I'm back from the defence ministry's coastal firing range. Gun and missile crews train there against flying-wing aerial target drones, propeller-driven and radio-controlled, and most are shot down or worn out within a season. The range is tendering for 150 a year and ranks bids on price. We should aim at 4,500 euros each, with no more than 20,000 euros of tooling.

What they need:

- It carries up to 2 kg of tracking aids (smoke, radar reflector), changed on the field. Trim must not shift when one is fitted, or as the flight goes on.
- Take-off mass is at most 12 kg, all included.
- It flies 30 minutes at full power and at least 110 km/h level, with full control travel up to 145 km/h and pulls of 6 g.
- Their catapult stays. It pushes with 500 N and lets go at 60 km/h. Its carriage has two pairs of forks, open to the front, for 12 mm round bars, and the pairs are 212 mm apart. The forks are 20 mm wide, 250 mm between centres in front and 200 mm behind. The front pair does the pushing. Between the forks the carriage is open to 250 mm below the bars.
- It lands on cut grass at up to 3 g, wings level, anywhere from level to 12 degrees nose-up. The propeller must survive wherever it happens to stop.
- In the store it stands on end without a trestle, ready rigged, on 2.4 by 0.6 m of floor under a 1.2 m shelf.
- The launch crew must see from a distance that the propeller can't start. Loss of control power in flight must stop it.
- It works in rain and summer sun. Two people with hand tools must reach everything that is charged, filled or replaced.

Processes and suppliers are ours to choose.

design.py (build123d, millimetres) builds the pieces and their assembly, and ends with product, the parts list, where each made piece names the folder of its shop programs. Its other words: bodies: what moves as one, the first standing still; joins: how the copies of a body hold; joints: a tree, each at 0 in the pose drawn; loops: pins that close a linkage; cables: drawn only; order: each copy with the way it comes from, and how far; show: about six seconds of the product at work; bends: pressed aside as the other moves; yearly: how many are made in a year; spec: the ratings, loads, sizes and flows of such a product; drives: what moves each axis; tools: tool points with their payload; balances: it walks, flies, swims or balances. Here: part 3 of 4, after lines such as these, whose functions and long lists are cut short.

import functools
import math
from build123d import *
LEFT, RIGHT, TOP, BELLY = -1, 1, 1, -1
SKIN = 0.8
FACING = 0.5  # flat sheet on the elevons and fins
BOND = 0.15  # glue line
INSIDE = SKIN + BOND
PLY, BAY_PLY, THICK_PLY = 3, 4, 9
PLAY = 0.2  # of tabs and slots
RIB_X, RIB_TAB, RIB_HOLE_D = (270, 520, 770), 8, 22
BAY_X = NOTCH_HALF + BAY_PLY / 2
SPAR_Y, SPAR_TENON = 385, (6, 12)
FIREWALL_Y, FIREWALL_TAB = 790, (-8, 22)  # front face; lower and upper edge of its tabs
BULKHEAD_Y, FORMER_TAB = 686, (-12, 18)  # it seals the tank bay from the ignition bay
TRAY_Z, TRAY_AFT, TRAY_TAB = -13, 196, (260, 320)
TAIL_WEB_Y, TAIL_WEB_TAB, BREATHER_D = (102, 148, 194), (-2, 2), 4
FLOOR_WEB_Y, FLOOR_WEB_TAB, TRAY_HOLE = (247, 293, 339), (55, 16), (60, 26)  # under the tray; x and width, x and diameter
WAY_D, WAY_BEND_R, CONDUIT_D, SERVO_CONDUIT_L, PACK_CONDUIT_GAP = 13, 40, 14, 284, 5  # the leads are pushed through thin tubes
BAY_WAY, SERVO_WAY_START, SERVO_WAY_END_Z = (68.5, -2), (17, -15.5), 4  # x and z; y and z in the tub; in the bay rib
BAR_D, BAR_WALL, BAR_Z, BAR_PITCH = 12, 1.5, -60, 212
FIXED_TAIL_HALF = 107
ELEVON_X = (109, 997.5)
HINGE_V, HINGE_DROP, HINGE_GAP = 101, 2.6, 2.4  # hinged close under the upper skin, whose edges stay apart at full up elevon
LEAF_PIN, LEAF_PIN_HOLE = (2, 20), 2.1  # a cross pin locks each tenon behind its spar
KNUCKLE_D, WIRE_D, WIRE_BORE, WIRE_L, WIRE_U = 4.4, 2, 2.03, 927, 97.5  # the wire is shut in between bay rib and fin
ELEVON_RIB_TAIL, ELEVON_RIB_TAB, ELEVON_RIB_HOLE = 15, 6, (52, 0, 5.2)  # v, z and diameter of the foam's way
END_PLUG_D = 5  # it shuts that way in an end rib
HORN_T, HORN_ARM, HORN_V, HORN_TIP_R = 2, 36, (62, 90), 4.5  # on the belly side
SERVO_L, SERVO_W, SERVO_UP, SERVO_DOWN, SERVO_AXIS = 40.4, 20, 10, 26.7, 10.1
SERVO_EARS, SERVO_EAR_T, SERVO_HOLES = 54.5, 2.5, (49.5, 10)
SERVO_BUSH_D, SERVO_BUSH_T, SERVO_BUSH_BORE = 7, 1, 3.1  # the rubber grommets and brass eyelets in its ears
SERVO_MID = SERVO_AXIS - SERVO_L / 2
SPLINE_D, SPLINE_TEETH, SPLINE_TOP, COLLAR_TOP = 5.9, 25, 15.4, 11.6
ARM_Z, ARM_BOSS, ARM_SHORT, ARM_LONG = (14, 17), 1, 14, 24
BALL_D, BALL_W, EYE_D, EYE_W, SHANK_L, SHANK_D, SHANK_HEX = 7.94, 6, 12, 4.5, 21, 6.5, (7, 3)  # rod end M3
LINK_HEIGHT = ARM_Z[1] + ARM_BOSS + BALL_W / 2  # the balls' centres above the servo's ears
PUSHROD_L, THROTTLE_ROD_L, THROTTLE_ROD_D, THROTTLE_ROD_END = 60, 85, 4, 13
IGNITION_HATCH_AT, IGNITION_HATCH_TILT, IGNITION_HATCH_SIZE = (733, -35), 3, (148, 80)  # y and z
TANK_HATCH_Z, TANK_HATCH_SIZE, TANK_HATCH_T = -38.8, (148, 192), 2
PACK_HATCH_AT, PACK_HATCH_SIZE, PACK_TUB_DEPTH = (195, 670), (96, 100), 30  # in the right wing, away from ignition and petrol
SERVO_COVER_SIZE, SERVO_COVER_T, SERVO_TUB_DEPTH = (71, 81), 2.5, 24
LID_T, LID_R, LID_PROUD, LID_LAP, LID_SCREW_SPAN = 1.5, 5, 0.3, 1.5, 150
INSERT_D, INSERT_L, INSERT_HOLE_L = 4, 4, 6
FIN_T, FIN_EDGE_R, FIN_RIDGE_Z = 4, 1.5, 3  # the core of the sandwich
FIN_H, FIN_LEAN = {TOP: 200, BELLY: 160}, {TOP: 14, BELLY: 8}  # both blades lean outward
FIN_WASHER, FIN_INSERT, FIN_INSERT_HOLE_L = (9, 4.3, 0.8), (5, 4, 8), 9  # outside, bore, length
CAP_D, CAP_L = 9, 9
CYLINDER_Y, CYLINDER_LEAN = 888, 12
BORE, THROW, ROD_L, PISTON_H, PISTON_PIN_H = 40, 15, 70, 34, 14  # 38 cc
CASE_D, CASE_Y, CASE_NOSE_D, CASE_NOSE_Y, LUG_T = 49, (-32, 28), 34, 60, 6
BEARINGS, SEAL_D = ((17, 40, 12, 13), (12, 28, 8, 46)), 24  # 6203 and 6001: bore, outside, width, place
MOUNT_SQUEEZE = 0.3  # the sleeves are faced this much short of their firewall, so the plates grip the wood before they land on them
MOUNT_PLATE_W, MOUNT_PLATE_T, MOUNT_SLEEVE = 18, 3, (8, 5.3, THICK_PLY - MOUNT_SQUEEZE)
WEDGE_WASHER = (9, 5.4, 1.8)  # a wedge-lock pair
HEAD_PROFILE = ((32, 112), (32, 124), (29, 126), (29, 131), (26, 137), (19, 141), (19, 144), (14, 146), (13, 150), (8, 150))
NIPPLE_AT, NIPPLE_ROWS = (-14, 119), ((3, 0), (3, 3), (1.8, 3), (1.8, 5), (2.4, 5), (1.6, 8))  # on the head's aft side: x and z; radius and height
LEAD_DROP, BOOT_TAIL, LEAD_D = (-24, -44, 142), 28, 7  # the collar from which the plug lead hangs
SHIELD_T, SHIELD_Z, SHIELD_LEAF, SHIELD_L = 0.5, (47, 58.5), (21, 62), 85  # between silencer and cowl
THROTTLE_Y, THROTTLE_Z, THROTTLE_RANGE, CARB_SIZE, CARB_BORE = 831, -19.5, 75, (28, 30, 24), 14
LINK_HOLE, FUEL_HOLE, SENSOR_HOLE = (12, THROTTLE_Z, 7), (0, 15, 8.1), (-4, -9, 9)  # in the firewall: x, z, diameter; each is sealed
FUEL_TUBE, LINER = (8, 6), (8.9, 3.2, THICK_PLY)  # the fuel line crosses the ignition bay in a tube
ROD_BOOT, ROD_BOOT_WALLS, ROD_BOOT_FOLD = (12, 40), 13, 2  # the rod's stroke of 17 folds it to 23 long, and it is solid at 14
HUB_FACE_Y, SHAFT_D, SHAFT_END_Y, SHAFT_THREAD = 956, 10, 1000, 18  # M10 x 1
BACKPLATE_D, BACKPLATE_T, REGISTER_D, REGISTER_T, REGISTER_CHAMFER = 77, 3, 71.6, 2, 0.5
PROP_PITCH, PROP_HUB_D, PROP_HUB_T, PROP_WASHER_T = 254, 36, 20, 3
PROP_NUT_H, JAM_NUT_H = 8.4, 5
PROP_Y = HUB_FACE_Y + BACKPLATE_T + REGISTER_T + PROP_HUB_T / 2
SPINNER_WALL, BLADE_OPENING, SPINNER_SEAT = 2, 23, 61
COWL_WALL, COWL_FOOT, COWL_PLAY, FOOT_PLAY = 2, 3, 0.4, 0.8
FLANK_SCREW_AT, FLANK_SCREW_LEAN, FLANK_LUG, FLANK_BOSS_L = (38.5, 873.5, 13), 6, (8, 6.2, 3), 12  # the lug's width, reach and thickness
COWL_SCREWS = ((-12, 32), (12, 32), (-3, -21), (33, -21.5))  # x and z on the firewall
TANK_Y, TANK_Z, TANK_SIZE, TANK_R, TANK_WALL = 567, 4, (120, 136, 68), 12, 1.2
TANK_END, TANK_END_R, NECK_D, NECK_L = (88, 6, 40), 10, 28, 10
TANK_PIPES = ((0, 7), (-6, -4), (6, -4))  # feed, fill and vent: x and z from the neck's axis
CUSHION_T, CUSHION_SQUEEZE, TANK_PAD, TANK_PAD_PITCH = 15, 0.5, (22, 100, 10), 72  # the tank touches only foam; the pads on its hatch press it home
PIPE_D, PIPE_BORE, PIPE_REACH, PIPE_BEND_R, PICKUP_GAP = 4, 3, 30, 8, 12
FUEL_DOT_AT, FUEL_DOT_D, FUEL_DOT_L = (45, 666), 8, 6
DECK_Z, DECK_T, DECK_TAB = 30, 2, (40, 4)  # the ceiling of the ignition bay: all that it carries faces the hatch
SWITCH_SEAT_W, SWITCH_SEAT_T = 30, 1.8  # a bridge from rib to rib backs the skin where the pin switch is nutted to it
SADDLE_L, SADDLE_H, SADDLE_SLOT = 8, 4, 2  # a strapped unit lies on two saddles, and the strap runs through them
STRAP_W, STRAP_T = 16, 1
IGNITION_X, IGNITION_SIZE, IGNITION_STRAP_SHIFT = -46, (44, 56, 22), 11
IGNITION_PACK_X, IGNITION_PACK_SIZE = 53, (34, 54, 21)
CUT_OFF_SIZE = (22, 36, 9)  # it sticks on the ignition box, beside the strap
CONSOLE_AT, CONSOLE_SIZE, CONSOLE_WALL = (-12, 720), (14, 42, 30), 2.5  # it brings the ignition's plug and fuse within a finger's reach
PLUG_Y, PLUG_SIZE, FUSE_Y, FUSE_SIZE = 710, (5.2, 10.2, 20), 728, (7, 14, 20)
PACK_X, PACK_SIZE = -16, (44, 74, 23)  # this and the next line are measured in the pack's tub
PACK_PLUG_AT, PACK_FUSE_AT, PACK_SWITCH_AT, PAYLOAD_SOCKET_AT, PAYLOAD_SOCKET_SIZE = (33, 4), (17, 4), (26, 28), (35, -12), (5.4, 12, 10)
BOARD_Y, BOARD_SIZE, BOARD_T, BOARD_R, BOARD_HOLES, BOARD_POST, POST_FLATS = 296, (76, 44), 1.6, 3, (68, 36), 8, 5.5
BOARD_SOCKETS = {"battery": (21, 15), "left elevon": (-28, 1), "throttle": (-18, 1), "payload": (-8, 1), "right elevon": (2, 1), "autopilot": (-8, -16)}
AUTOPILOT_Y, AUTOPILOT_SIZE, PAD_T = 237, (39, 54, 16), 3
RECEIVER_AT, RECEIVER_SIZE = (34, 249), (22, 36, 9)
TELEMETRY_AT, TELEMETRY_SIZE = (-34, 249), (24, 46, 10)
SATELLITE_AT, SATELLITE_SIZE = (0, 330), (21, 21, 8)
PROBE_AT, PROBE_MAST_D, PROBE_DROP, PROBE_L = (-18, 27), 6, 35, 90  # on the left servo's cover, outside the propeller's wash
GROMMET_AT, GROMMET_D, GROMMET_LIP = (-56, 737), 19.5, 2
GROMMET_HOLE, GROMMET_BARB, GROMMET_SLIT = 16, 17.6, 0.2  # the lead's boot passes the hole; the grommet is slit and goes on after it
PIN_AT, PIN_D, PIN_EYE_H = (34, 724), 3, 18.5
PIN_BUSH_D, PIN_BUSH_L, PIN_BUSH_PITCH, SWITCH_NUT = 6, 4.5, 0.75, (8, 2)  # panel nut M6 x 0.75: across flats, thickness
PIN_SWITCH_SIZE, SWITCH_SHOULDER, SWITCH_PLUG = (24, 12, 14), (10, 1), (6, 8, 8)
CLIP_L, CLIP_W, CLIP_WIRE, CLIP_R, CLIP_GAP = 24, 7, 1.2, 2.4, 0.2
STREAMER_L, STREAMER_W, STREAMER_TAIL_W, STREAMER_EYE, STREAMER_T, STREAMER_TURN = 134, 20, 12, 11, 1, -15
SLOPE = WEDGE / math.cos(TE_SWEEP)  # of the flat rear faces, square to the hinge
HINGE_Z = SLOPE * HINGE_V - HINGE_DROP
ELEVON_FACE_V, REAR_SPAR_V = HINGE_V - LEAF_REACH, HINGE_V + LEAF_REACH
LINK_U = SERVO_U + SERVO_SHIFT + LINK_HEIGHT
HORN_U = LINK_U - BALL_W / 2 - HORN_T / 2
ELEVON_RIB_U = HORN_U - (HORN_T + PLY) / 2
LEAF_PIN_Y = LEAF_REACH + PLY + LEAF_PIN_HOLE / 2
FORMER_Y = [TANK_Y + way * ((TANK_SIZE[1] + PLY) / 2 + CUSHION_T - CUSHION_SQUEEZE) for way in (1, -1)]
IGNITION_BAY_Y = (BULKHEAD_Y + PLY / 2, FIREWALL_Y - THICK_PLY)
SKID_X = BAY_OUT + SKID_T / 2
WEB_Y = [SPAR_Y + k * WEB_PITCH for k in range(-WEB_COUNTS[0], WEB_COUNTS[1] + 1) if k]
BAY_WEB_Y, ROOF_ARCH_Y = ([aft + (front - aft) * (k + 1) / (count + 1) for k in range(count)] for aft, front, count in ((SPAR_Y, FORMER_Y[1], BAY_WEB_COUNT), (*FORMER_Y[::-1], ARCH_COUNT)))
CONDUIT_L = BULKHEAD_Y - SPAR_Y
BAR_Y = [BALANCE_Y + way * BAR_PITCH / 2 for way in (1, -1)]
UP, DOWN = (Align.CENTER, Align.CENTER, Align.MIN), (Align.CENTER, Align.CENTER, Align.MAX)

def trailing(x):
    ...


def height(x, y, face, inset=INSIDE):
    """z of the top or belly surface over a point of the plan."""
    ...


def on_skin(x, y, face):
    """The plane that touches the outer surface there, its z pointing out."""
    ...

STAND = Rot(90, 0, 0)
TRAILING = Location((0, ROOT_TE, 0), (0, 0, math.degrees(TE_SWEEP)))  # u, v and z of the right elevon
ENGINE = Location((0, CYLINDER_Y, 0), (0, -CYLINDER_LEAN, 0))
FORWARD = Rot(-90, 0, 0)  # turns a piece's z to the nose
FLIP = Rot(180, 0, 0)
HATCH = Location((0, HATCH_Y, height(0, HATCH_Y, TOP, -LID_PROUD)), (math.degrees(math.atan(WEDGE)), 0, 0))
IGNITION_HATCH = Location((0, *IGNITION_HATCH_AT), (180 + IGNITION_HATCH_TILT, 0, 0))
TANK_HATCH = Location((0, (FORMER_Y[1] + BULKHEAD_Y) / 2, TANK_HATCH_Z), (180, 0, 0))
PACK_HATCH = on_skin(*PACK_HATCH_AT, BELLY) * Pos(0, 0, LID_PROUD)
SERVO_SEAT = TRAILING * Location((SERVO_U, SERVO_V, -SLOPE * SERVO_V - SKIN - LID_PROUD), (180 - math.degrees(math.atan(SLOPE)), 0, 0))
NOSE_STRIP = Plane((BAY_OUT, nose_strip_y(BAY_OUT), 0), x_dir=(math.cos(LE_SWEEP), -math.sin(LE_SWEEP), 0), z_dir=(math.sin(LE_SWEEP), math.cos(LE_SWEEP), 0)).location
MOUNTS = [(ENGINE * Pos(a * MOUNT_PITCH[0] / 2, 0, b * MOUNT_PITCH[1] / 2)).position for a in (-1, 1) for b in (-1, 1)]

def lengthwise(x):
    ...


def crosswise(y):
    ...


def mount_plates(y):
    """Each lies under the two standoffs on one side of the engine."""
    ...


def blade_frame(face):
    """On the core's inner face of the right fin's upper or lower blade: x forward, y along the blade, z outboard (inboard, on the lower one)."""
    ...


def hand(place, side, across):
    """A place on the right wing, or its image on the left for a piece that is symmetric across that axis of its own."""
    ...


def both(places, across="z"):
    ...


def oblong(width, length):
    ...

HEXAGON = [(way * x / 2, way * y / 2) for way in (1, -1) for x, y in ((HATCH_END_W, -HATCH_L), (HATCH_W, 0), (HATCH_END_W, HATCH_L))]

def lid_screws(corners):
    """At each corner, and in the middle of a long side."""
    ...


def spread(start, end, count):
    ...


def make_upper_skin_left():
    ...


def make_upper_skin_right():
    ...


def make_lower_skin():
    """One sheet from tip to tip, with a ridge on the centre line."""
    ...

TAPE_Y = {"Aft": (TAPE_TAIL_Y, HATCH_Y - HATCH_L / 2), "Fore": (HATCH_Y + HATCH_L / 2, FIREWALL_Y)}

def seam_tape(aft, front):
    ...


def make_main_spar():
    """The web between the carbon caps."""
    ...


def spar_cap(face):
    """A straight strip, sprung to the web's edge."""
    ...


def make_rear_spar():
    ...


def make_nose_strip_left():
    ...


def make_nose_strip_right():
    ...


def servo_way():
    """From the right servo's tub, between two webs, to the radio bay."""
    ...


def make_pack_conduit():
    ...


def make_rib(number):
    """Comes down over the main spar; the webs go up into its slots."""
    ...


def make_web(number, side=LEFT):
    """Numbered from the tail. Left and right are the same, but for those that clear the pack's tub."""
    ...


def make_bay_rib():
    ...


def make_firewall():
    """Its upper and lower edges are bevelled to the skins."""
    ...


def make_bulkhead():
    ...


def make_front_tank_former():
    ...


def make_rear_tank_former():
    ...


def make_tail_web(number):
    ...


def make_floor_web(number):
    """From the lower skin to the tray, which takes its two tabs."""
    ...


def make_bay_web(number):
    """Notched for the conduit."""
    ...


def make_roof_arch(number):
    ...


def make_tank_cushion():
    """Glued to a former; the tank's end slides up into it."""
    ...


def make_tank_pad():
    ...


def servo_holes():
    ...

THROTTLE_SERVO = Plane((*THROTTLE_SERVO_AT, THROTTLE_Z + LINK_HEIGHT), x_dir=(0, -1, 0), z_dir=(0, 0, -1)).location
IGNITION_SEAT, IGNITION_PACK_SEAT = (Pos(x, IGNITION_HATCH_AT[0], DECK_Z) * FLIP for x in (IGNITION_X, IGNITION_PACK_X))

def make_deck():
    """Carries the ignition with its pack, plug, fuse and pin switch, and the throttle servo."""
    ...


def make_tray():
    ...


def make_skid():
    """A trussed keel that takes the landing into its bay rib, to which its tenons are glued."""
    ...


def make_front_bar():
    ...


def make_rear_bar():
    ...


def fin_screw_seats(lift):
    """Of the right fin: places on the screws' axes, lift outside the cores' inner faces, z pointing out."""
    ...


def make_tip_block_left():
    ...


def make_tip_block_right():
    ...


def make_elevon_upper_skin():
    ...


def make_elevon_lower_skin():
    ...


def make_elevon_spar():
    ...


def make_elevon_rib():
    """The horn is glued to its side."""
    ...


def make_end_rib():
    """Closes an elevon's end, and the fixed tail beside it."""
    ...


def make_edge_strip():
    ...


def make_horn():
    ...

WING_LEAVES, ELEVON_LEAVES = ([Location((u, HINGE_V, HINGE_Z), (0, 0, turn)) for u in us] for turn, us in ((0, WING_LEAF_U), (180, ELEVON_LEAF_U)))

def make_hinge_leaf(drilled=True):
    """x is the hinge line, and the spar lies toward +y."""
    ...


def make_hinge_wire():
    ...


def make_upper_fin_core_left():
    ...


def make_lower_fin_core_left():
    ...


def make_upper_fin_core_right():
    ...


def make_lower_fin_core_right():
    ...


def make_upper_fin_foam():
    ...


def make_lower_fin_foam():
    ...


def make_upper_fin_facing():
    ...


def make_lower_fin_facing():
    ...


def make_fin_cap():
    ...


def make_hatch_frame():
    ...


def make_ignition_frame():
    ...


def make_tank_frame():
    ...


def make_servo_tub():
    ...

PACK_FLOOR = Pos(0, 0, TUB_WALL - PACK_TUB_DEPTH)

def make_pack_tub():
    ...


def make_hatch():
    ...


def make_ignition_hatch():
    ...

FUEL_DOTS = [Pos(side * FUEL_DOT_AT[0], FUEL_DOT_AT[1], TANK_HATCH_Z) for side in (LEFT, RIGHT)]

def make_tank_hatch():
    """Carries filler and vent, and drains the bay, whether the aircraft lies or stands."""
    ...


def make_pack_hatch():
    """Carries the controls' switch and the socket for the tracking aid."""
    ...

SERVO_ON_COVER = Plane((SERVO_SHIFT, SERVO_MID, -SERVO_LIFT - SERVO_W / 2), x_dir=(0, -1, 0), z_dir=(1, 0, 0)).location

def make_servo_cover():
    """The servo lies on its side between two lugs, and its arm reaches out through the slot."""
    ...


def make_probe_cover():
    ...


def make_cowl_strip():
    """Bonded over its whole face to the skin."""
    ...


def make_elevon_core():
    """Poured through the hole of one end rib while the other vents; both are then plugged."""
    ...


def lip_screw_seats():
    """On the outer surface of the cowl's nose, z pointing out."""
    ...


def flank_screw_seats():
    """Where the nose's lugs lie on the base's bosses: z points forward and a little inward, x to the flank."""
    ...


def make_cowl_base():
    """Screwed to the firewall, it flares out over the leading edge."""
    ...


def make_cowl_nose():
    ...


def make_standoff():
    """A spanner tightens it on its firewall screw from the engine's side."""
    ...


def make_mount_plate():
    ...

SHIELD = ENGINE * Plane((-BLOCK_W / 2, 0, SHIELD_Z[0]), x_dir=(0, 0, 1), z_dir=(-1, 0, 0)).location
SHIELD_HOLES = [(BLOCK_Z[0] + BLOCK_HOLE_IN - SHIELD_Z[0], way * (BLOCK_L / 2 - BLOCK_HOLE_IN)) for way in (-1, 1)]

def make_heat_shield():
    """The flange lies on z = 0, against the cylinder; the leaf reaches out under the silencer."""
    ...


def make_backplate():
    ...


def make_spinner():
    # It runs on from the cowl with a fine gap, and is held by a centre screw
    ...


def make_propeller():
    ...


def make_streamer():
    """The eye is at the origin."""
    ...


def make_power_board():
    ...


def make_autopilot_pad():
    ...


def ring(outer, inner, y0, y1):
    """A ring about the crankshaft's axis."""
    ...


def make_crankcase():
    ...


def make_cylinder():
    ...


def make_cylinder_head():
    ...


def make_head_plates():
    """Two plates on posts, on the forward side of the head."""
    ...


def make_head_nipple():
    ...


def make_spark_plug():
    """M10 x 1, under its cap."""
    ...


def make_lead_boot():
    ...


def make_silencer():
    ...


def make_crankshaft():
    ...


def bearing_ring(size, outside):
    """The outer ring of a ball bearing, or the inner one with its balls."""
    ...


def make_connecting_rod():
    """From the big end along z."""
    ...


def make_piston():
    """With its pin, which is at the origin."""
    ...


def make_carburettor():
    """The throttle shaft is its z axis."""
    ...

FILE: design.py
def make_butterfly():
    """Disc, shaft and lever, the disc half open and the lever toward +x."""
    under = THROTTLE_Z + BALL_W / 2
    with BuildPart() as part:
        with Locations(Rot(0, 0, THROTTLE_RANGE / 2 + 12)):
            add(ring(CARB_BORE - 0.6, 0, -0.4, 0.4))
        with Locations((0, 0, under + ARM_BOSS)):
            Cylinder(2, CARB_SIZE[2] / 2 - under - ARM_BOSS - 0.2, align=UP)
        with BuildSketch(Plane.XY.offset(under + ARM_BOSS)):
            SlotCenterPoint((ARM_SHORT / 2, 0), (ARM_SHORT, 0), 7)
        extrude(amount=3)
        with Locations((ARM_SHORT, 0, under)):
            Cylinder(2.5, ARM_BOSS, align=UP)
            Cylinder(1.5, ARM_BOSS + 3, align=UP, mode=Mode.SUBTRACT)
    return part.part


# ================================================================ other bought units
def make_servo_case():
    with BuildPart() as part:
        with Locations((SERVO_MID, 0, -SERVO_DOWN)):
            Box(SERVO_L, SERVO_W, SERVO_UP + SERVO_DOWN, align=UP)
        fillet(part.edges().filter_by(Axis.Z), 1)
        with BuildSketch():
            with Locations((SERVO_MID, 0)):
                RectangleRounded(SERVO_EARS, SERVO_W, 1.6)
        extrude(amount=SERVO_EAR_T)
        with Locations([(*hole, SERVO_EAR_T / 2) for hole in servo_holes()]):
            Cylinder(SERVO_BUSH_D / 2, SERVO_EAR_T + 2 * SERVO_BUSH_T)
            Hole(SERVO_BUSH_BORE / 2)
        with BuildSketch(Plane.XY.offset(SERVO_UP)):
            Circle(6.5)
            with Locations((-8, 0)):
                Circle(5)
        extrude(amount=COLLAR_TOP - SERVO_UP)
        with Locations((0, 0, COLLAR_TOP)):
            Hole(SPLINE_D / 2 + 0.05, 2)
    return part.part


def make_servo_output():
    with BuildPart() as part:
        with Locations((0, 0, SPLINE_TOP)):
            Cylinder(SPLINE_D / 2, SPLINE_TOP - COLLAR_TOP + 2, align=DOWN)
            with PolarLocations(SPLINE_D / 2, SPLINE_TEETH):
                Box(0.6, 0.3, 3.4, align=DOWN, mode=Mode.SUBTRACT)
            Hole(1.5, 5)
    return part.part


def make_servo_arm():
    """In the servo's coordinates, reaching along x."""
    with BuildPart() as part:
        with BuildSketch(Plane.XY.offset(ARM_Z[0])):
            SlotCenterPoint((ARM_LONG / 2, 0), (ARM_LONG, 0), 7)
        extrude(amount=ARM_Z[1] - ARM_Z[0])
        with Locations((0, 0, ARM_Z[1])):
            Cylinder(5, ARM_Z[1] - COLLAR_TOP - 0.5, align=DOWN)
            Hole(1.6)
            with Locations((ARM_SHORT, 0), (ARM_LONG, 0)):
                Cylinder(2.5, ARM_BOSS, align=UP)
                Hole(1.5)
        with Locations((0, 0, SPLINE_TOP)):
            Cylinder(SPLINE_D / 2, 5, align=DOWN, mode=Mode.SUBTRACT)
    return part.part


def make_rod_end():
    """The ball's centre is the origin, its bore runs along y, and the shank points to -z."""
    with BuildPart() as part:
        Cylinder(EYE_D / 2, EYE_W, rotation=(90, 0, 0))
        fillet(part.edges().filter_by(GeomType.CIRCLE), 0.15 * EYE_W)
        with Locations((0, 0, -SHANK_L)):
            Cylinder(SHANK_D / 2, SHANK_L - (BALL_D + EYE_D) / 4, align=UP)
        with BuildSketch(Plane.XY.offset(-SHANK_L)):
            RegularPolygon(SHANK_HEX[0] / 2, 6, major_radius=False)
        extrude(amount=SHANK_HEX[1])
        with Locations((0, 0, -SHANK_L)):
            Cylinder(1.5, 10, align=UP, mode=Mode.SUBTRACT)
        with Locations((0, EYE_W / 2, 0), (0, -EYE_W / 2, 0)):
            Cylinder(0.35 * BALL_D + 0.15 * EYE_D, 0.1 * EYE_W, rotation=(90, 0, 0), mode=Mode.SUBTRACT)
        Sphere(BALL_D / 2 + 0.03, mode=Mode.SUBTRACT)
    return part.part


def make_rod_end_ball():
    with BuildPart() as part:
        Sphere(BALL_D / 2)
        Box(BALL_D, BALL_W, BALL_D, mode=Mode.INTERSECT)
        Cylinder(1.5, BALL_W, rotation=(90, 0, 0), mode=Mode.SUBTRACT)
    return part.part


def make_board_post():
    with BuildPart() as part:
        Cylinder(0.59 * POST_FLATS, BOARD_POST, align=UP)
        chamfer(part.edges().filter_by(GeomType.CIRCLE), 0.08 * POST_FLATS)
        with BuildSketch():
            RegularPolygon(POST_FLATS / 2, 6, major_radius=False, rotation=30)
        extrude(amount=BOARD_POST, mode=Mode.INTERSECT)
        Hole(1.5)
    return part.part


def make_tank():
    width, length, deep = TANK_SIZE
    with BuildPart() as part:
        for wall, mode in ((0, Mode.ADD), (TANK_WALL, Mode.SUBTRACT)):
            for size, radius, half in (((width, deep), TANK_R, length / 2), (TANK_END[::2], TANK_END_R, length / 2 + TANK_END[1])):
                if wall and radius == TANK_R:
                    add(ring(NECK_D, 0, half, half + TANK_END[1] + NECK_L))
                with BuildSketch(Plane.XZ):
                    RectangleRounded(size[0] - 2 * wall, size[1] - 2 * wall, radius - wall)
                extrude(amount=half - wall, both=True, mode=mode)
        add(ring(NECK_D - 4, 0, 0, length), mode=Mode.SUBTRACT)
    return part.part


def make_tank_stopper():
    """With its three pipes: the feed runs on to a weighted felt pickup at the rear, and the vent rises to the tank's roof."""
    mouth, rear, roof = TANK_SIZE[1] / 2 + TANK_END[1] + NECK_L, PICKUP_GAP - TANK_SIZE[1] / 2, TANK_SIZE[2] / 2 - 3
    runs = ([(rear, None)], [(mouth - PIPE_REACH, None)], [(mouth - PIPE_REACH, None), (mouth - PIPE_REACH, roof)])
    with BuildPart() as part:
        add([ring(NECK_D - 4, 0, mouth - NECK_L, mouth), ring(NECK_D, 0, mouth, mouth + 2)])
        with Locations((TANK_PIPES[0][0], 0, TANK_PIPES[0][1])):
            add(ring(11, 0, rear, rear + 16))
        for (x, z), run in zip(TANK_PIPES, runs):
            points = [(x, mouth + 10, z), *[(x, y, up or z) for y, up in run]]
            with BuildLine() as path:
                FilletPolyline(*points, radius=PIPE_BEND_R) if len(points) > 2 else Line(*points)
            for d, mode in ((PIPE_D, Mode.ADD), (PIPE_BORE, Mode.SUBTRACT)):
                with BuildSketch(Plane(points[0], z_dir=(0, 1, 0))):
                    Circle(d / 2)
                sweep(path=path.wire(), mode=mode)
    return part.part


def fuel_fitting(valve):
    """z = 0 is the inside of the tank hatch. The filler's valve opens only to the nozzle of the pump."""
    with BuildPart() as part:
        with BuildSketch(Plane.XZ):
            Polygon((PIPE_BORE / 2, -FUEL_DOT_L), (FUEL_DOT_D / 2, -FUEL_DOT_L), (FUEL_DOT_D / 2, 0), (6, 0), (6, 2), (PIPE_D / 2, 2), (PIPE_D / 2, 8), (PIPE_BORE / 2, 8), align=None)
        revolve(axis=Axis.Z)
        if valve:
            Cylinder(PIPE_BORE / 2, FUEL_DOT_L / 2, align=DOWN)
    return part.part


def make_throttle_rod():
    with BuildPart() as part:
        Cylinder(1.5, THROTTLE_ROD_L, align=DOWN)
        with Locations((0, 0, -THROTTLE_ROD_END)):
            Cylinder(THROTTLE_ROD_D / 2, THROTTLE_ROD_L - 2 * THROTTLE_ROD_END, align=DOWN)
    return part.part


def make_rod_boot():
    """Its foot is on z = 0, and its tip grips the rod."""
    (d, length), wall = ROD_BOOT, 0.7
    folds = [(d / 2 - wall - ROD_BOOT_FOLD * (k % 2), z) for k, z in enumerate(spread(1, length - 4, ROD_BOOT_WALLS))] + [(THROTTLE_ROD_D / 2, length - 2), (THROTTLE_ROD_D / 2, length)]
    with BuildPart() as part:
        with BuildSketch(Plane.XZ):
            Polygon((d / 2 - ROD_BOOT_FOLD, 1), (d / 2 - ROD_BOOT_FOLD, 0), (d / 2, 0), *[(r + wall, z) for r, z in folds], *folds[::-1], align=None)
        revolve(axis=Axis.Z)
    return part.part


def make_payload_socket():
    """It stands through the hatch, its collar on z = 0."""
    with BuildPart() as part:
        Box(*PAYLOAD_SOCKET_SIZE)
        Box(PAYLOAD_SOCKET_SIZE[0] + 2, PAYLOAD_SOCKET_SIZE[1] + 2, 1, align=UP)
        with Locations((0, 0, PAYLOAD_SOCKET_SIZE[2] / 2)):
            with GridLocations(0, PAYLOAD_SOCKET_SIZE[1] / 3.5, 1, 3):
                Hole(1, PAYLOAD_SOCKET_SIZE[2] / 2)
    return part.part


def unit(size, radius=2):
    """A boxed unit that stands on z = 0."""
    with BuildPart() as part:
        Box(*size, align=UP)
        fillet(part.edges().filter_by(Axis.Z), radius)
        chamfer(part.edges().group_by(Axis.Z)[-1], 0.8)
    return part.part


def strap(size):
    """Round a unit and through its saddles, which stand on z = 0."""
    high = SADDLE_H - SADDLE_SLOT + size[2]
    with BuildPart() as part:
        with BuildSketch(Plane.YZ):
            with Locations((0, SADDLE_SLOT + high / 2)):
                RectangleRounded(size[1] + 2 * STRAP_T, high + 2 * STRAP_T, STRAP_T)
                Rectangle(size[1], high, mode=Mode.SUBTRACT)
        extrude(amount=STRAP_W / 2, both=True)
    return part.part


def make_grommet():
    with BuildPart() as part:
        with Locations((0, 0, 0.1)):
            Cylinder(GROMMET_D / 2, GROMMET_LIP, align=UP)
        fillet(part.edges().filter_by(GeomType.CIRCLE), 0.8)
        Cylinder(GROMMET_HOLE / 2, GROMMET_LIP)
        with Locations((0, 0, -SKIN - 0.1)):
            Cone(GROMMET_HOLE / 2 - 0.5, GROMMET_BARB / 2, 1.5 * GROMMET_LIP, align=DOWN)
        Hole(LEAD_D / 2)
        Box(GROMMET_SLIT, GROMMET_D, GROMMET_D, align=(Align.CENTER, Align.MIN, Align.CENTER), mode=Mode.SUBTRACT)
    return part.part


def make_pin_switch():
    """Its shoulder lies behind the panel on z = 0, and its lead's plug is at the -x end."""
    length, _, deep = PIN_SWITCH_SIZE
    with BuildPart() as part:
        Cylinder(PIN_BUSH_D / 2, PIN_BUSH_L, align=UP)
        Cylinder(SWITCH_SHOULDER[0] / 2, SWITCH_SHOULDER[1], align=DOWN)
        with Locations((0, 0, -SWITCH_SHOULDER[1] - deep / 2)):
            Box(*PIN_SWITCH_SIZE)
            with Locations((-length / 2, 0, 0)):
                Box(*SWITCH_PLUG, align=(Align.MAX, Align.CENTER, Align.CENTER))
        Cylinder(PIN_D / 2 + 0.05, 2 * (deep - 1), mode=Mode.SUBTRACT)
    return part.part


def make_safety_pin():
    with BuildPart() as part:
        with Locations((0, 0, 1 - PIN_SWITCH_SIZE[2])):
            Cylinder(PIN_D / 2, PIN_SWITCH_SIZE[2] - 1 + PIN_EYE_H, align=UP)
        with Locations((0, 0, PIN_EYE_H)):
            Cylinder(3, 2.4, rotation=(0, 90, 0))
            Cylinder(CLIP_WIRE / 2 + 0.4, 2 * PIN_D, rotation=(0, 90, 0), mode=Mode.SUBTRACT)
    return part.part


def make_streamer_clip():
    """Hangs from the origin toward -y."""
    with BuildPart() as part:
        x, middle = CLIP_W / 2, -CLIP_L / 2
        with BuildLine() as path:
            FilletPolyline((x, middle + CLIP_GAP / 2), (x, 0), (-x, 0), (-x, -CLIP_L), (x, -CLIP_L), (x, middle - CLIP_GAP / 2), radius=CLIP_R)
        with BuildSketch(Plane((x, middle + CLIP_GAP / 2, 0), z_dir=(0, 1, 0))):
            Circle(CLIP_WIRE / 2)
        sweep(path=path.wire())
    return part.part


def make_airspeed_probe():
    """z = 0 is the outside of its cover; the tube points to +y."""
    with BuildPart() as part:
        with Locations((0, 0, -10)):
            Cylinder(PROBE_MAST_D / 2, PROBE_DROP + 13, align=UP)
        with Locations((0, 0, BOND / 2)):
            Cylinder(8, 1.5, align=UP)
        with Locations((0, 0, PROBE_DROP)):
            add(ring(4, 1.5, 0, PROBE_L))
    return part.part


# ================================================================ standard fasteners
def screw(d, length, head):
    """head: its outline as (radius, height) from the bearing face; a hexagon socket is sunk in its top."""
    top = head[-1][1]
    with BuildPart() as part:
        with BuildSketch(Plane.XZ):
            Polygon((0, -length), (0.38 * d, -length), (d / 2, 0.12 * d - length), (d / 2, head[0][1]), *[p for p in head if p[0] != d / 2], (0, top), align=None)
        revolve(axis=Axis.Z)
        with BuildSketch(Plane.XY.offset(top)):
            RegularPolygon(d / 3, 6, major_radius=False)
        extrude(amount=-0.35 * d, mode=Mode.SUBTRACT)
    return part.part


def button_screw(d, length):
    return screw(d, length, [(0.95 * d, 0), (0.95 * d, 0.08 * d), (0.86 * d, 0.22 * d), (0.65 * d, 0.43 * d), (0.4 * d, 0.55 * d)])


def cap_screw(d, length):
    r = {3: 2.75, 4: 3.5, 5: 4.25}[d]
    return screw(d, length, [(r, 0), (r, 0.9 * d), (r - 0.1 * d, d)])


def countersunk_screw(d, length, head_d):
    return screw(d, length, [(d / 2, (d - head_d) / 2), (head_d / 2, 0)])


def tapping_screw(length):
    return screw(2.9, length, [(2.75, 0), (2.75, 1.4), (1.8, 2.4)])


def nut(d, flats, high, collar=0):
    with BuildPart() as part:
        with BuildSketch():
            RegularPolygon(flats / 2, 6, major_radius=False)
        extrude(amount=high)
        if collar:
            Cylinder(0.47 * flats, high + collar, align=UP)
        Hole(d / 2)
    return part.part


def cross_pin(d, length):
    with BuildPart() as part:
        Cylinder(d / 2, length, align=UP)
        chamfer(part.edges().filter_by(GeomType.CIRCLE), d / 10)
    return part.part


def sleeve(outer, bore, length, align=UP):
    with BuildPart() as part:
        Cylinder(outer / 2, length, align=align)
        if bore:
            Hole(bore / 2)
    return part.part


# ================================================================ places
SIDES = {"left": LEFT, "right": RIGHT}


def along_hinge(v):
    return TRAILING * crosswise(v)


def elevon_face(face):
    return TRAILING * Rot(face * math.degrees(math.atan(SLOPE)), 0, 0) * Pos(0, 0, face * FACING / 2)


def facings(face, side):
    """The inner and the outer facing of a blade."""
    return [hand(blade_frame(face) * Pos(0, 0, face * z), side, "z") for z in (-FACING / 2, FIN_T + FACING / 2)]


def fin_middles(face):
    return both([blade_frame(face) * Pos(0, 0, face * FIN_T / 2)])


def link(first, second, rod_length):
    """Places of a pushrod between two balls whose z is their bore: both rod ends, both jam nuts and the rod."""
    axis, way = Plane(first).z_dir, (second.position - first.position).normalized()
    ends = [Plane(ball.position, x_dir=axis.cross(out), z_dir=out).location for ball, out in ((first, -way), (second, way))]
    middle = (first.position + second.position) / 2
    return ends, [end * Pos(0, 0, -SHANK_L) * FLIP for end in ends], Plane(middle + way * (rod_length / 2), x_dir=axis, z_dir=way).location


ELEVON_SERVO = SERVO_SEAT * SERVO_ON_COVER
ELEVON_ARM = ELEVON_SERVO * Rot(0, 0, -90)
ARM_BALL = ELEVON_ARM * Pos(ARM_LONG, 0, LINK_HEIGHT)
HORN_BALL = TRAILING * lengthwise(LINK_U) * Pos(HINGE_V, HINGE_Z - HORN_ARM)
ELEVON_LINK = link(ARM_BALL, HORN_BALL, PUSHROD_L)
THROTTLE_ARM = THROTTLE_SERVO * Rot(0, 0, 90 - THROTTLE_RANGE / 2)
BUTTERFLY = Location((0, THROTTLE_Y, 0), (0, 0, -THROTTLE_RANGE / 2))
THROTTLE_BALLS = [THROTTLE_ARM * Pos(ARM_SHORT, 0, LINK_HEIGHT), BUTTERFLY * Pos(ARM_SHORT, 0, THROTTLE_Z) * FLIP]
THROTTLE_LINK = link(*THROTTLE_BALLS, THROTTLE_ROD_L)
SERVOS = [*both([ELEVON_SERVO], "y"), THROTTLE_SERVO]
ARMS = [*both([ELEVON_ARM], "y"), THROTTLE_ARM]
ARM_BALLS = [*both([ARM_BALL], "y"), *THROTTLE_BALLS]
HORN_BALLS = both([HORN_BALL], "y")
PISTON_Z = math.sqrt(ROD_L**2 - THROW**2)
SHAFT = Pos(0, HUB_FACE_Y, 0) * FORWARD
PROP_FRONT = BACKPLATE_T + REGISTER_T + PROP_HUB_T
LEAVES = both([TRAILING * leaf for leaf in WING_LEAVES + ELEVON_LEAVES], "x")
FIREWALL_BACK = FIREWALL_Y - THICK_PLY
ROD_WAY = Plane(THROTTLE_LINK[0][0]).z_dir
ROD_BOOT_TIP = THROTTLE_BALLS[0].position + ROD_WAY * ((FIREWALL_BACK - ROD_BOOT[1] - THROTTLE_BALLS[0].position.Y) / ROD_WAY.Y)
END_RIBS = [Pos(0, trailing(x + PLY / 2), 0) * lengthwise(x) for x in (FIXED_TAIL_HALF - PLY / 2, ELEVON_X[0] + PLY / 2, ELEVON_X[1] - PLY / 2)]
PACK_SEAT = PACK_HATCH * PACK_FLOOR * Pos(PACK_X, 0)
PACK_SWITCH = PACK_HATCH * Location((*PACK_SWITCH_AT, 0), (0, 0, 90))
CUT_OFF = IGNITION_SEAT * Pos((CUT_OFF_SIZE[0] - IGNITION_SIZE[0]) / 2, 0, SADDLE_H + IGNITION_SIZE[2])
PLUGS, FUSES = ([PACK_HATCH * PACK_FLOOR * Location((*place, size[0] / 2), (90, 0, 90)), Pos(CONSOLE_AT[0], y, DECK_Z - CONSOLE_SIZE[2] + size[2] / 2) * FLIP]
                for place, y, size in ((PACK_PLUG_AT, PLUG_Y, PLUG_SIZE), (PACK_FUSE_AT, FUSE_Y, FUSE_SIZE)))
BOARD = Pos(0, BOARD_Y, TRAY_Z + PLY + BOARD_POST)
BOARD_POSTS = [BOARD * Pos(x, y, -BOARD_POST) for x, y in oblong(*BOARD_HOLES)]
SWITCH_NUTS = [on_skin(*PIN_AT, TOP), PACK_SWITCH * Pos(0, 0, LID_T)]
PIN = SWITCH_NUTS[0] * Pos(0, 0, height(*PIN_AT, TOP, INSIDE + SWITCH_SEAT_T) - height(*PIN_AT, TOP, 0))
GROMMET = on_skin(*GROMMET_AT, TOP)
PROBE = hand(SERVO_SEAT, LEFT, "y") * Pos(*PROBE_AT, SERVO_COVER_T)
CLIP = Plane((PIN * Pos(0, 0, PIN_EYE_H)).position, x_dir=Plane(PIN).x_dir, z_dir=Plane(PIN).x_dir.cross(Vector(0, 1, 0))).location
STREAMER = CLIP * Location((0, CLIP_WIRE / 2 - CLIP_L - STREAMER_EYE / 2, 0), (0, STREAMER_TURN, 0)) * lengthwise(0)
LID_SEATS = {"hatch": [HATCH * Pos(*p) for p in lid_screws(HEXAGON)],
             **{name: [seat * Pos(*p) for p in lid_screws(oblong(*size))]
                for name, seat, size in (("ignition", IGNITION_HATCH, IGNITION_HATCH_SIZE), ("tank", TANK_HATCH, TANK_HATCH_SIZE), ("pack", PACK_HATCH, PACK_HATCH_SIZE))},
             **{f"{name} servo": [hand(SERVO_SEAT * Pos(*p), side, "x") for p in lid_screws(oblong(*SERVO_COVER_SIZE))] for name, side in SIDES.items()}}
LID_THICKNESS = {"tank": TANK_HATCH_T, "left servo": SERVO_COVER_T, "right servo": SERVO_COVER_T}


def on_mounts(y):
    return [Pos(p.X, y, p.Z) * FORWARD for p in MOUNTS]


def servo_conduit():
    start, end = servo_way()
    return Plane(end + (end - start).normalized() * BAY_PLY / 2, z_dir=start - end).location


def web_places(number, *sides):
    return [hand(crosswise(WEB_Y[number - 1]), side, "z") for side in sides or (LEFT, RIGHT)]


def in_firewall(hole, y):
    return Pos(hole[0], y, hole[1]) * FORWARD


def placed(piece, *places):
    return [STAND * place * piece for place in places]


if __name__ == "__main__":
    here = Location()
    assembly = Compound(children=[
        *placed(make_main_spar(), crosswise(SPAR_Y)),  # Main spar
        *placed(spar_cap(TOP), crosswise(SPAR_Y)),  # Upper spar cap
        *placed(spar_cap(BELLY), crosswise(SPAR_Y)),  # Lower spar cap
        *placed(make_rear_spar(), *both([along_hinge(REAR_SPAR_V + PLY / 2)])),  # Rear spar

        *placed(make_nose_strip_left(), hand(NOSE_STRIP, LEFT, "y")),  # Nose strip left
        *placed(make_nose_strip_right(), NOSE_STRIP),  # Nose strip right
        *placed(make_bay_rib(), *both([lengthwise(BAY_X)])),  # Bay rib
        *placed(make_rib(1), *both([lengthwise(RIB_X[0])])),  # Rib 1
        *placed(make_rib(2), *both([lengthwise(RIB_X[1])])),  # Rib 2
        *placed(make_rib(3), *both([lengthwise(RIB_X[2])])),  # Rib 3
        *placed(make_web(1), *web_places(1)),  # Web 1
        *placed(make_web(2), *web_places(2)),  # Web 2
        *placed(make_web(3), *web_places(3)),  # Web 3
        *placed(make_web(4), *web_places(4)),  # Web 4
        *placed(make_web(5), *web_places(5)),  # Web 5
        *placed(make_web(6), *web_places(6)),  # Web 6
        *placed(make_web(7), *web_places(7)),  # Web 7
        *placed(make_web(8), *web_places(8)),  # Web 8
        *placed(make_web(9), *web_places(9)),  # Web 9
        *placed(make_web(10), *web_places(10)),  # Web 10
        *placed(make_web(11), *web_places(11)),  # Web 11
        *placed(make_web(12, LEFT), *web_places(12, LEFT)),  # Web 12 left
        *placed(make_web(12, RIGHT), *web_places(12, RIGHT)),  # Web 12 right
        *placed(make_web(13, LEFT), *web_places(13, LEFT)),  # Web 13 left
        *placed(make_web(13, RIGHT), *web_places(13, RIGHT)),  # Web 13 right
        *placed(make_web(14, LEFT), *web_places(14, LEFT)),  # Web 14 left
        *placed(make_web(14, RIGHT), *web_places(14, RIGHT)),  # Web 14 right
        *placed(make_web(15), *web_places(15)),  # Web 15
        *placed(make_web(16), *web_places(16)),  # Web 16
        *placed(make_tail_web(1), crosswise(TAIL_WEB_Y[0])),  # Tail web 1
        *placed(make_tail_web(2), crosswise(TAIL_WEB_Y[1])),  # Tail web 2
        *placed(make_tail_web(3), crosswise(TAIL_WEB_Y[2])),  # Tail web 3
        *placed(make_floor_web(1), crosswise(FLOOR_WEB_Y[0])),  # Floor web 1
        *placed(make_floor_web(2), crosswise(FLOOR_WEB_Y[1])),  # Floor web 2
        *placed(make_floor_web(3), crosswise(FLOOR_WEB_Y[2])),  # Floor web 3
        *placed(make_bay_web(1), crosswise(BAY_WEB_Y[0])),  # Bay web 1
        *placed(make_bay_web(2), crosswise(BAY_WEB_Y[1])),  # Bay web 2
        *placed(make_roof_arch(1), crosswise(ROOF_ARCH_Y[0])),  # Roof arch 1
        *placed(make_roof_arch(2), crosswise(ROOF_ARCH_Y[1])),  # Roof arch 2
        *placed(make_roof_arch(3), crosswise(ROOF_ARCH_Y[2])),  # Roof arch 3
        *placed(make_roof_arch(4), crosswise(ROOF_ARCH_Y[3])),  # Roof arch 4
        *placed(make_tip_block_left(), here),  # Tip block left
        *placed(make_tip_block_right(), here),  # Tip block right
        *placed(make_firewall(), crosswise(FIREWALL_Y - THICK_PLY / 2)),  # Firewall
        *placed(make_front_tank_former(), crosswise(FORMER_Y[0])),  # Front tank former
        *placed(make_rear_tank_former(), crosswise(FORMER_Y[1])),  # Rear tank former
        *placed(make_bulkhead(), crosswise(BULKHEAD_Y)),  # Bulkhead
        *placed(make_deck(), here),  # Deck
        *placed(make_tray(), Pos(0, 0, TRAY_Z + PLY / 2)),  # Tray
        *placed(sleeve(CONDUIT_D, WAY_D, CONDUIT_L), in_firewall(BAY_WAY, SPAR_Y + PLY / 2)),  # Conduit
        *placed(sleeve(CONDUIT_D, WAY_D, SERVO_CONDUIT_L), *both([servo_conduit()], "x")),  # Servo conduit
        *placed(make_pack_conduit(), here),  # Pack conduit
        *placed(sleeve(*FUEL_TUBE, FIREWALL_Y + COWL_FOOT - BULKHEAD_Y + PLY), in_firewall(FUEL_HOLE, BULKHEAD_Y - PLY)),  # Fuel tube
        *placed(make_upper_skin_left(), here),  # Upper skin left
        *placed(make_upper_skin_right(), here),  # Upper skin right
        *placed(seam_tape(*TAPE_Y["Aft"]), here),  # Aft seam tape
        *placed(seam_tape(*TAPE_Y["Fore"]), here),  # Fore seam tape
        *placed(make_lower_skin(), here),  # Lower skin
        *placed(make_skid(), *both([lengthwise(SKID_X)])),  # Skid
        *placed(make_front_bar(), lengthwise(0) * Pos(BAR_Y[0], BAR_Z)),  # Front bar
        *placed(make_rear_bar(), lengthwise(0) * Pos(BAR_Y[1], BAR_Z)),  # Rear bar
        *placed(make_elevon_upper_skin(), *both([elevon_face(TOP)])),  # Elevon upper skin
        *placed(make_elevon_lower_skin(), *both([elevon_face(BELLY)])),  # Elevon lower skin
        *placed(make_elevon_spar(), *both([along_hinge(ELEVON_FACE_V - PLY / 2)])),  # Elevon spar
        *placed(make_elevon_rib(), *both([TRAILING * lengthwise(ELEVON_RIB_U)])),  # Elevon rib
        *placed(make_edge_strip(), *both([TRAILING])),  # Edge strip
        *placed(make_elevon_core(), *both([TRAILING])),  # Elevon core
        *placed(make_end_rib(), *both(END_RIBS)),  # End rib
        *placed(sleeve(END_PLUG_D, 0, PLY, Align.CENTER), *both([rib * Pos(*ELEVON_RIB_HOLE[:2]) for rib in END_RIBS])),  # End plug
        *placed(make_horn(), *both([TRAILING * lengthwise(HORN_U)])),  # Horn
        *placed(make_hinge_leaf(), *LEAVES),  # Hinge leaf
        *placed(cross_pin(*LEAF_PIN), *[leaf * lengthwise(-LEAF_PIN[1] / 2) * Pos(LEAF_PIN_Y, -HINGE_Z) for leaf in LEAVES]),  # Leaf pin
        *placed(make_hinge_wire(), *both([TRAILING * lengthwise(WIRE_U) * Pos(HINGE_V, HINGE_Z)], "x")),  # Hinge wire
        *placed(make_upper_fin_core_left(), hand(blade_frame(TOP), LEFT, "z")),  # Upper fin core left
        *placed(make_lower_fin_core_left(), hand(blade_frame(BELLY), LEFT, "z")),  # Lower fin core left
        *placed(make_upper_fin_core_right(), blade_frame(TOP)),  # Upper fin core right
        *placed(make_lower_fin_core_right(), blade_frame(BELLY)),  # Lower fin core right
        *placed(make_upper_fin_foam(), *fin_middles(TOP)),  # Upper fin foam
        *placed(make_lower_fin_foam(), *fin_middles(BELLY)),  # Lower fin foam
        *placed(make_upper_fin_facing(), *facings(TOP, LEFT)),  # Upper fin facing left
        *placed(make_lower_fin_facing(), *facings(BELLY, LEFT)),  # Lower fin facing left
        *placed(make_upper_fin_facing(), *facings(TOP, RIGHT)),  # Upper fin facing right
        *placed(make_lower_fin_facing(), *facings(BELLY, RIGHT)),  # Lower fin facing right
        *placed(make_fin_cap(), *both([blade_frame(face) * Location((0, FIN_H[face] - CAP_D / 2, face * FIN_T / 2), (0, 90, 0)) for face in (TOP, BELLY)], "x")),  # Fin cap
        *placed(sleeve(*FIN_INSERT, DOWN), *both(fin_screw_seats(-FACING), "x")),  # Fin insert
        *placed(sleeve(*FIN_WASHER), *both(fin_screw_seats(FIN_T + FACING), "x")),  # Fin washer
        *placed(button_screw(4, 12), *both(fin_screw_seats(FIN_T + FACING + FIN_WASHER[2]), "x")),  # Fin screw
        *placed(make_hatch_frame(), HATCH),  # Hatch frame
        *placed(make_hatch(), HATCH),  # Hatch
        *placed(make_ignition_frame(), IGNITION_HATCH),  # Ignition frame
        *placed(make_ignition_hatch(), IGNITION_HATCH),  # Ignition hatch
        *placed(make_tank_frame(), TANK_HATCH),  # Tank frame
        *placed(make_tank_hatch(), TANK_HATCH),  # Tank hatch
        *placed(make_pack_tub(), PACK_HATCH),  # Pack tub
        *placed(make_pack_hatch(), PACK_HATCH),  # Pack hatch
        *placed(make_servo_tub(), *both([SERVO_SEAT], "y")),  # Servo tub
        *placed(make_probe_cover(), hand(SERVO_SEAT, LEFT, "y")),  # Probe cover
        *placed(make_servo_cover(), SERVO_SEAT),  # Servo cover
        *placed(sleeve(INSERT_D, 3, INSERT_L, DOWN), *[p for seats in LID_SEATS.values() for p in seats]),  # Insert
        *placed(button_screw(3, 6), *[p * Pos(0, 0, LID_THICKNESS.get(lid, LID_T)) for lid, seats in LID_SEATS.items() for p in seats]),  # Lid screw
        *placed(make_servo_case(), *SERVOS),  # Servo case
        *placed(make_servo_output(), *SERVOS),  # Servo output
        *placed(make_servo_arm(), *ARMS),  # Servo arm
        *placed(button_screw(3, 6), *[arm * Pos(0, 0, ARM_Z[1]) for arm in ARMS]),  # Arm screw
        *placed(tapping_screw(13), *[servo * Pos(x, y, SERVO_EAR_T + SERVO_BUSH_T) for servo in SERVOS for x, y in servo_holes()]),  # Servo screw
        *placed(nut(3, 5.5, 2.4, 1.6), *[ball * Pos(0, 0, -BALL_W / 2 - HORN_T) * FLIP for ball in HORN_BALLS]),  # Lock nut
        *placed(make_rod_end(), *both(ELEVON_LINK[0], "x"), *THROTTLE_LINK[0]),  # Rod end
        *placed(make_rod_end_ball(), *[ball * FORWARD for ball in ARM_BALLS + HORN_BALLS]),  # Rod end ball
        *placed(nut(3, 5.5, 2.4), *both(ELEVON_LINK[1], "x"), *THROTTLE_LINK[1]),  # Jam nut
        *placed(sleeve(3, 0, PUSHROD_L, DOWN), *both([ELEVON_LINK[2]], "x")),  # Pushrod
        *placed(make_throttle_rod(), THROTTLE_LINK[2]),  # Throttle rod
        *placed(make_rod_boot(), in_firewall((ROD_BOOT_TIP.X, ROD_BOOT_TIP.Z), FIREWALL_BACK) * FLIP),  # Rod boot
        *placed(button_screw(3, 10), *[ball * Pos(0, 0, BALL_W / 2) for ball in ARM_BALLS]),  # Link screw
        *placed(cap_screw(3, 14), *[ball * Pos(0, 0, BALL_W / 2) for ball in HORN_BALLS]),  # Horn screw
        *placed(make_cowl_base(), here),  # Cowl base
        *placed(make_cowl_nose(), here),  # Cowl nose
        *placed(tapping_screw(9.5), *[seat * Pos(0, 0, 0.04) for seat in lip_screw_seats()], *[seat * Pos(0, 0, FLANK_LUG[2]) for seat in flank_screw_seats()]),  # Nose screw
        *placed(countersunk_screw(3, 12, 6), *[Pos(x, FIREWALL_Y + COWL_FOOT - 0.05, z) * FORWARD for x, z in COWL_SCREWS]),  # Cowl screw
        *placed(make_cowl_strip(), here),  # Cowl strip
        *placed(make_standoff(), *on_mounts(FIREWALL_Y + MOUNT_PLATE_T)),  # Standoff
        *placed(make_mount_plate(), *mount_plates(FIREWALL_Y), *mount_plates(FIREWALL_BACK - MOUNT_PLATE_T)),  # Mount plate
        *placed(sleeve(*MOUNT_SLEEVE), *on_mounts(FIREWALL_BACK + MOUNT_SQUEEZE / 2)),  # Mount sleeve
        *placed(sleeve(*WEDGE_WASHER), *on_mounts(FIREWALL_BACK - MOUNT_PLATE_T - WEDGE_WASHER[2]), *on_mounts(CYLINDER_Y + CASE_Y[0] + LUG_T)),  # Engine washer
        *placed(cap_screw(5, 30), *[p * FLIP for p in on_mounts(FIREWALL_BACK - MOUNT_PLATE_T - WEDGE_WASHER[2])]),  # Firewall screw
        *placed(cap_screw(5, 16), *on_mounts(CYLINDER_Y + CASE_Y[0] + LUG_T + WEDGE_WASHER[2])),  # Engine screw
        *placed(sleeve(*LINER), in_firewall(SENSOR_HOLE, FIREWALL_BACK)),  # Firewall bung
        *placed(make_heat_shield(), SHIELD),  # Heat shield
        *placed(button_screw(5, 8), *[SHIELD * Pos(*hole, SHIELD_T) for hole in SHIELD_HOLES]),  # Shield screw
        *placed(make_crankcase(), ENGINE),  # Crankcase
        *placed(make_cylinder(), ENGINE),  # Cylinder
        *placed(make_cylinder_head(), ENGINE),  # Cylinder head
        *placed(make_head_plates(), ENGINE),  # Head plates
        *placed(make_head_nipple(), ENGINE * crosswise(-HEAD_PROFILE[0][0] - PLAY / 2) * Pos(*NIPPLE_AT)),  # Head nipple
        *placed(make_spark_plug(), ENGINE),  # Spark plug
        *placed(make_lead_boot(), ENGINE * Pos(*LEAD_DROP)),  # Lead boot
        *placed(make_silencer(), ENGINE),  # Silencer
        *placed(make_carburettor(), Pos(0, THROTTLE_Y, 0)),  # Carburettor
        *placed(make_butterfly(), BUTTERFLY),  # Butterfly
        *placed(make_crankshaft(), ENGINE),  # Crankshaft
        *placed(bearing_ring(BEARINGS[0], True), ENGINE),  # Rear bearing outer ring
        *placed(bearing_ring(BEARINGS[0], False), ENGINE),  # Rear bearing inner ring
        *placed(bearing_ring(BEARINGS[1], True), ENGINE),  # Front bearing outer ring
        *placed(bearing_ring(BEARINGS[1], False), ENGINE),  # Front bearing inner ring
        *placed(ring(SEAL_D, BEARINGS[1][0], CASE_NOSE_Y - 5, CASE_NOSE_Y), ENGINE),  # Shaft seal
        *placed(make_connecting_rod(), ENGINE * Location((THROW, 0, 0), (0, -math.degrees(math.asin(THROW / ROD_L)), 0))),  # Connecting rod
        *placed(make_piston(), ENGINE * Pos(0, 0, PISTON_Z)),  # Piston
        *placed(make_backplate(), SHAFT),  # Backplate
        *placed(make_propeller(), Pos(0, PROP_Y, 0) * FORWARD),  # Propeller
        *placed(sleeve(30, 10.5, PROP_WASHER_T), SHAFT * Pos(0, 0, PROP_FRONT)),  # Propeller washer
        *placed(nut(SHAFT_D, 16, PROP_NUT_H), SHAFT * Pos(0, 0, PROP_FRONT + PROP_WASHER_T)),  # Propeller nut
        *placed(nut(SHAFT_D, 16, JAM_NUT_H), SHAFT * Pos(0, 0, PROP_FRONT + PROP_WASHER_T + PROP_NUT_H)),  # Propeller jam nut
        *placed(make_spinner(), SHAFT * Pos(0, 0, BACKPLATE_T)),  # Spinner
        *placed(cap_screw(4, 30), SHAFT * Pos(0, 0, BACKPLATE_T + SPINNER_SEAT)),  # Spinner screw
        *placed(make_tank(), Pos(0, TANK_Y, TANK_Z)),  # Tank
        *placed(make_tank_stopper(), Pos(0, TANK_Y, TANK_Z)),  # Tank stopper
        *placed(make_tank_cushion(), *[crosswise(y - way * (PLY + CUSHION_T) / 2) for y, way in zip(FORMER_Y, (1, -1))]),  # Tank cushion
        *placed(make_tank_pad(), *[Pos(side * TANK_PAD_PITCH / 2, TANK_Y, TANK_HATCH_Z + TANK_PAD[2] / 2) for side in (LEFT, RIGHT)]),  # Tank pad
        *placed(fuel_fitting(valve=True), FUEL_DOTS[0]),  # Filler valve
        *placed(fuel_fitting(valve=False), FUEL_DOTS[1]),  # Vent nipple
        *placed(unit(PACK_SIZE), PACK_SEAT * Pos(0, 0, SADDLE_H)),  # Control pack
        *placed(unit(IGNITION_PACK_SIZE), IGNITION_PACK_SEAT * Pos(0, 0, SADDLE_H)),  # Ignition pack
        *placed(unit(IGNITION_SIZE), IGNITION_SEAT * Pos(0, 0, SADDLE_H)),  # Ignition box
        *placed(strap(PACK_SIZE), PACK_SEAT),  # Long strap
        *placed(strap(IGNITION_PACK_SIZE), IGNITION_PACK_SEAT),  # Short strap
        *placed(strap(IGNITION_SIZE), IGNITION_SEAT * Pos(IGNITION_STRAP_SHIFT, 0)),  # Box strap
        *placed(unit(PLUG_SIZE, 1), *PLUGS),  # Pack connector
        *placed(unit(FUSE_SIZE, 1), FUSES[0]),  # Control fuse
        *placed(unit(FUSE_SIZE, 1), FUSES[1]),  # Ignition fuse
        *placed(unit(CUT_OFF_SIZE), CUT_OFF),  # Ignition cut-off
        *placed(make_payload_socket(), PACK_HATCH * Pos(*PAYLOAD_SOCKET_AT, LID_T)),  # Payload socket
        *placed(make_power_board(), BOARD),  # Power board
        *placed(make_board_post(), *BOARD_POSTS),  # Board post
        *placed(button_screw(3, 6), *[p * Pos(0, 0, -PLY) * FLIP for p in BOARD_POSTS], *[p * Pos(0, 0, BOARD_POST + BOARD_T) for p in BOARD_POSTS]),  # Board screw
        *placed(make_autopilot_pad(), Pos(0, AUTOPILOT_Y, TRAY_Z + PLY + PAD_T / 2)),  # Autopilot pad
        *placed(unit(AUTOPILOT_SIZE, 4), Pos(0, AUTOPILOT_Y, TRAY_Z + PLY + PAD_T)),  # Autopilot
        *placed(unit(RECEIVER_SIZE), Pos(*RECEIVER_AT, TRAY_Z + PLY)),  # Command receiver
        *placed(unit(TELEMETRY_SIZE), Pos(*TELEMETRY_AT, TRAY_Z + PLY)),  # Telemetry radio
        *placed(unit(SATELLITE_SIZE, 4), Pos(*SATELLITE_AT, TRAY_Z + PLY)),  # Satellite receiver
        *placed(make_airspeed_probe(), PROBE),  # Airspeed probe
        *placed(make_grommet(), GROMMET),  # Grommet
        *placed(make_pin_switch(), PIN, PACK_SWITCH),  # Pin switch
        *placed(nut(PIN_BUSH_D, *SWITCH_NUT), *SWITCH_NUTS),  # Switch nut
        *placed(make_safety_pin(), PIN, PACK_SWITCH),  # Safety pin
        *placed(make_streamer_clip(), CLIP),  # Streamer clip
        *placed(make_streamer(), STREAMER),  # Streamer
    ])


# ================================================================ the product
def at(point):
    """A point or direction of the flying aircraft, as it lies when the aircraft stands."""
    x, y, z = point.position if isinstance(point, Location) else point
    return [round(x, 4), round(-z, 4), round(y, 4)]


def sided(point, side):
    x, y, z = point.position if isinstance(point, Location) else point
    return side * x, y, z


def copies(name, *numbers):
    return [f"{name}-{n}" for n in numbers]


def one(*names):
    return [f"{name}-1" for name in names]


def half(name, side, each=1):
    """The copies of a piece on the left or the right wing."""
    return copies(name, *range(1 + each * (side == RIGHT), 1 + each + each * (side == RIGHT)))


def seated(name, seats, key):
    """The copies of a screw or insert that sit on one group of seats."""
    first = 1 + sum(len(seats[k]) for k in list(seats)[:list(seats).index(key)])
    return copies(name, *range(first, first + len(seats[key])))


def put(names, way=None, travel=60, **more):
    return {"put": names, **({"from": at(way), "travel": travel} if way is not None else {}), **more}

def built(name, steps, way=None, travel=60, **more):
    return [{"group": name, "steps": steps}, put([f"@{name}"], way, travel, **more)]


def normal(place, side=RIGHT):
    return sided(Plane(place).z_dir, side)


def against(way):
    return [-c for c in way]


def made(folder, material, finish):
    return {"folder": folder, "material": material, "finish": finish}


def bought(name, material, finish, grams, *threads):
    return {"bought": name, "material": material, "finish": finish, "grams": grams, **({"threads": list(threads)} if threads else {})}


def thread(male, d, pitch, start, end):
    return {"male": male, "d": d, "pitch": pitch, "from": list(start), "to": list(end)}


def course(points):
    """Each point of a cable's way, with the heading there."""
    points = [Vector(p.position if isinstance(p, Location) else p) for p in points]
    return [(p, (after - before).normalized()) for before, p, after in zip(points[:1] + points, points, points[1:] + points[-1:])]


def cable(d, colour, *points):
    return {"d": d, "finish": f"{colour} rubber", "through": [["wing", at(p), at(way)] for p, way in course(points)]}


def lead(d, cores, pins, *points):
    """Cores that run side by side, and fan out at the last point to a row of pins; pins is the step from one to the next."""
    run, steps = course(points), [Vector(pins)]
    for _, way in run[-2::-1]:
        steps.insert(0, (steps[0] - way * steps[0].dot(way)).normalized() * d)
    return [cable(d, colour, *[p + step * (k - (len(cores) - 1) / 2) for (p, _), step in zip(run, steps)]) for k, colour in enumerate(cores)]


def socket(name, lift=0):
    return BOARD * Pos(*BOARD_SOCKETS[name], BOARD_T + lift)


def to_socket(name, across=0):
    return [socket(name, lift) * Pos(across, 0) for lift in (12, 6, 0)]


def through_firewall(hole):
    return [(hole[0], y, hole[1]) for y in (FIREWALL_Y + 2 * COWL_FOOT, FIREWALL_BACK)]


def along_bay(across, lift):
    """Aft through the conduit and the main spar."""
    return [(BAY_WAY[0] + across, y, BAY_WAY[1] + lift) for y in (IGNITION_BAY_Y[0], FORMER_Y[0], SPAR_Y + WAY_D, SPAR_Y - PLY)]


def along_wing(side, lift):
    """Inboard through a servo's conduit."""
    start, end = servo_way()
    return [sided(start + (end - start) * t + (0, 0, lift), side) for t in (0.01, 0.1, 0.9, 1)]
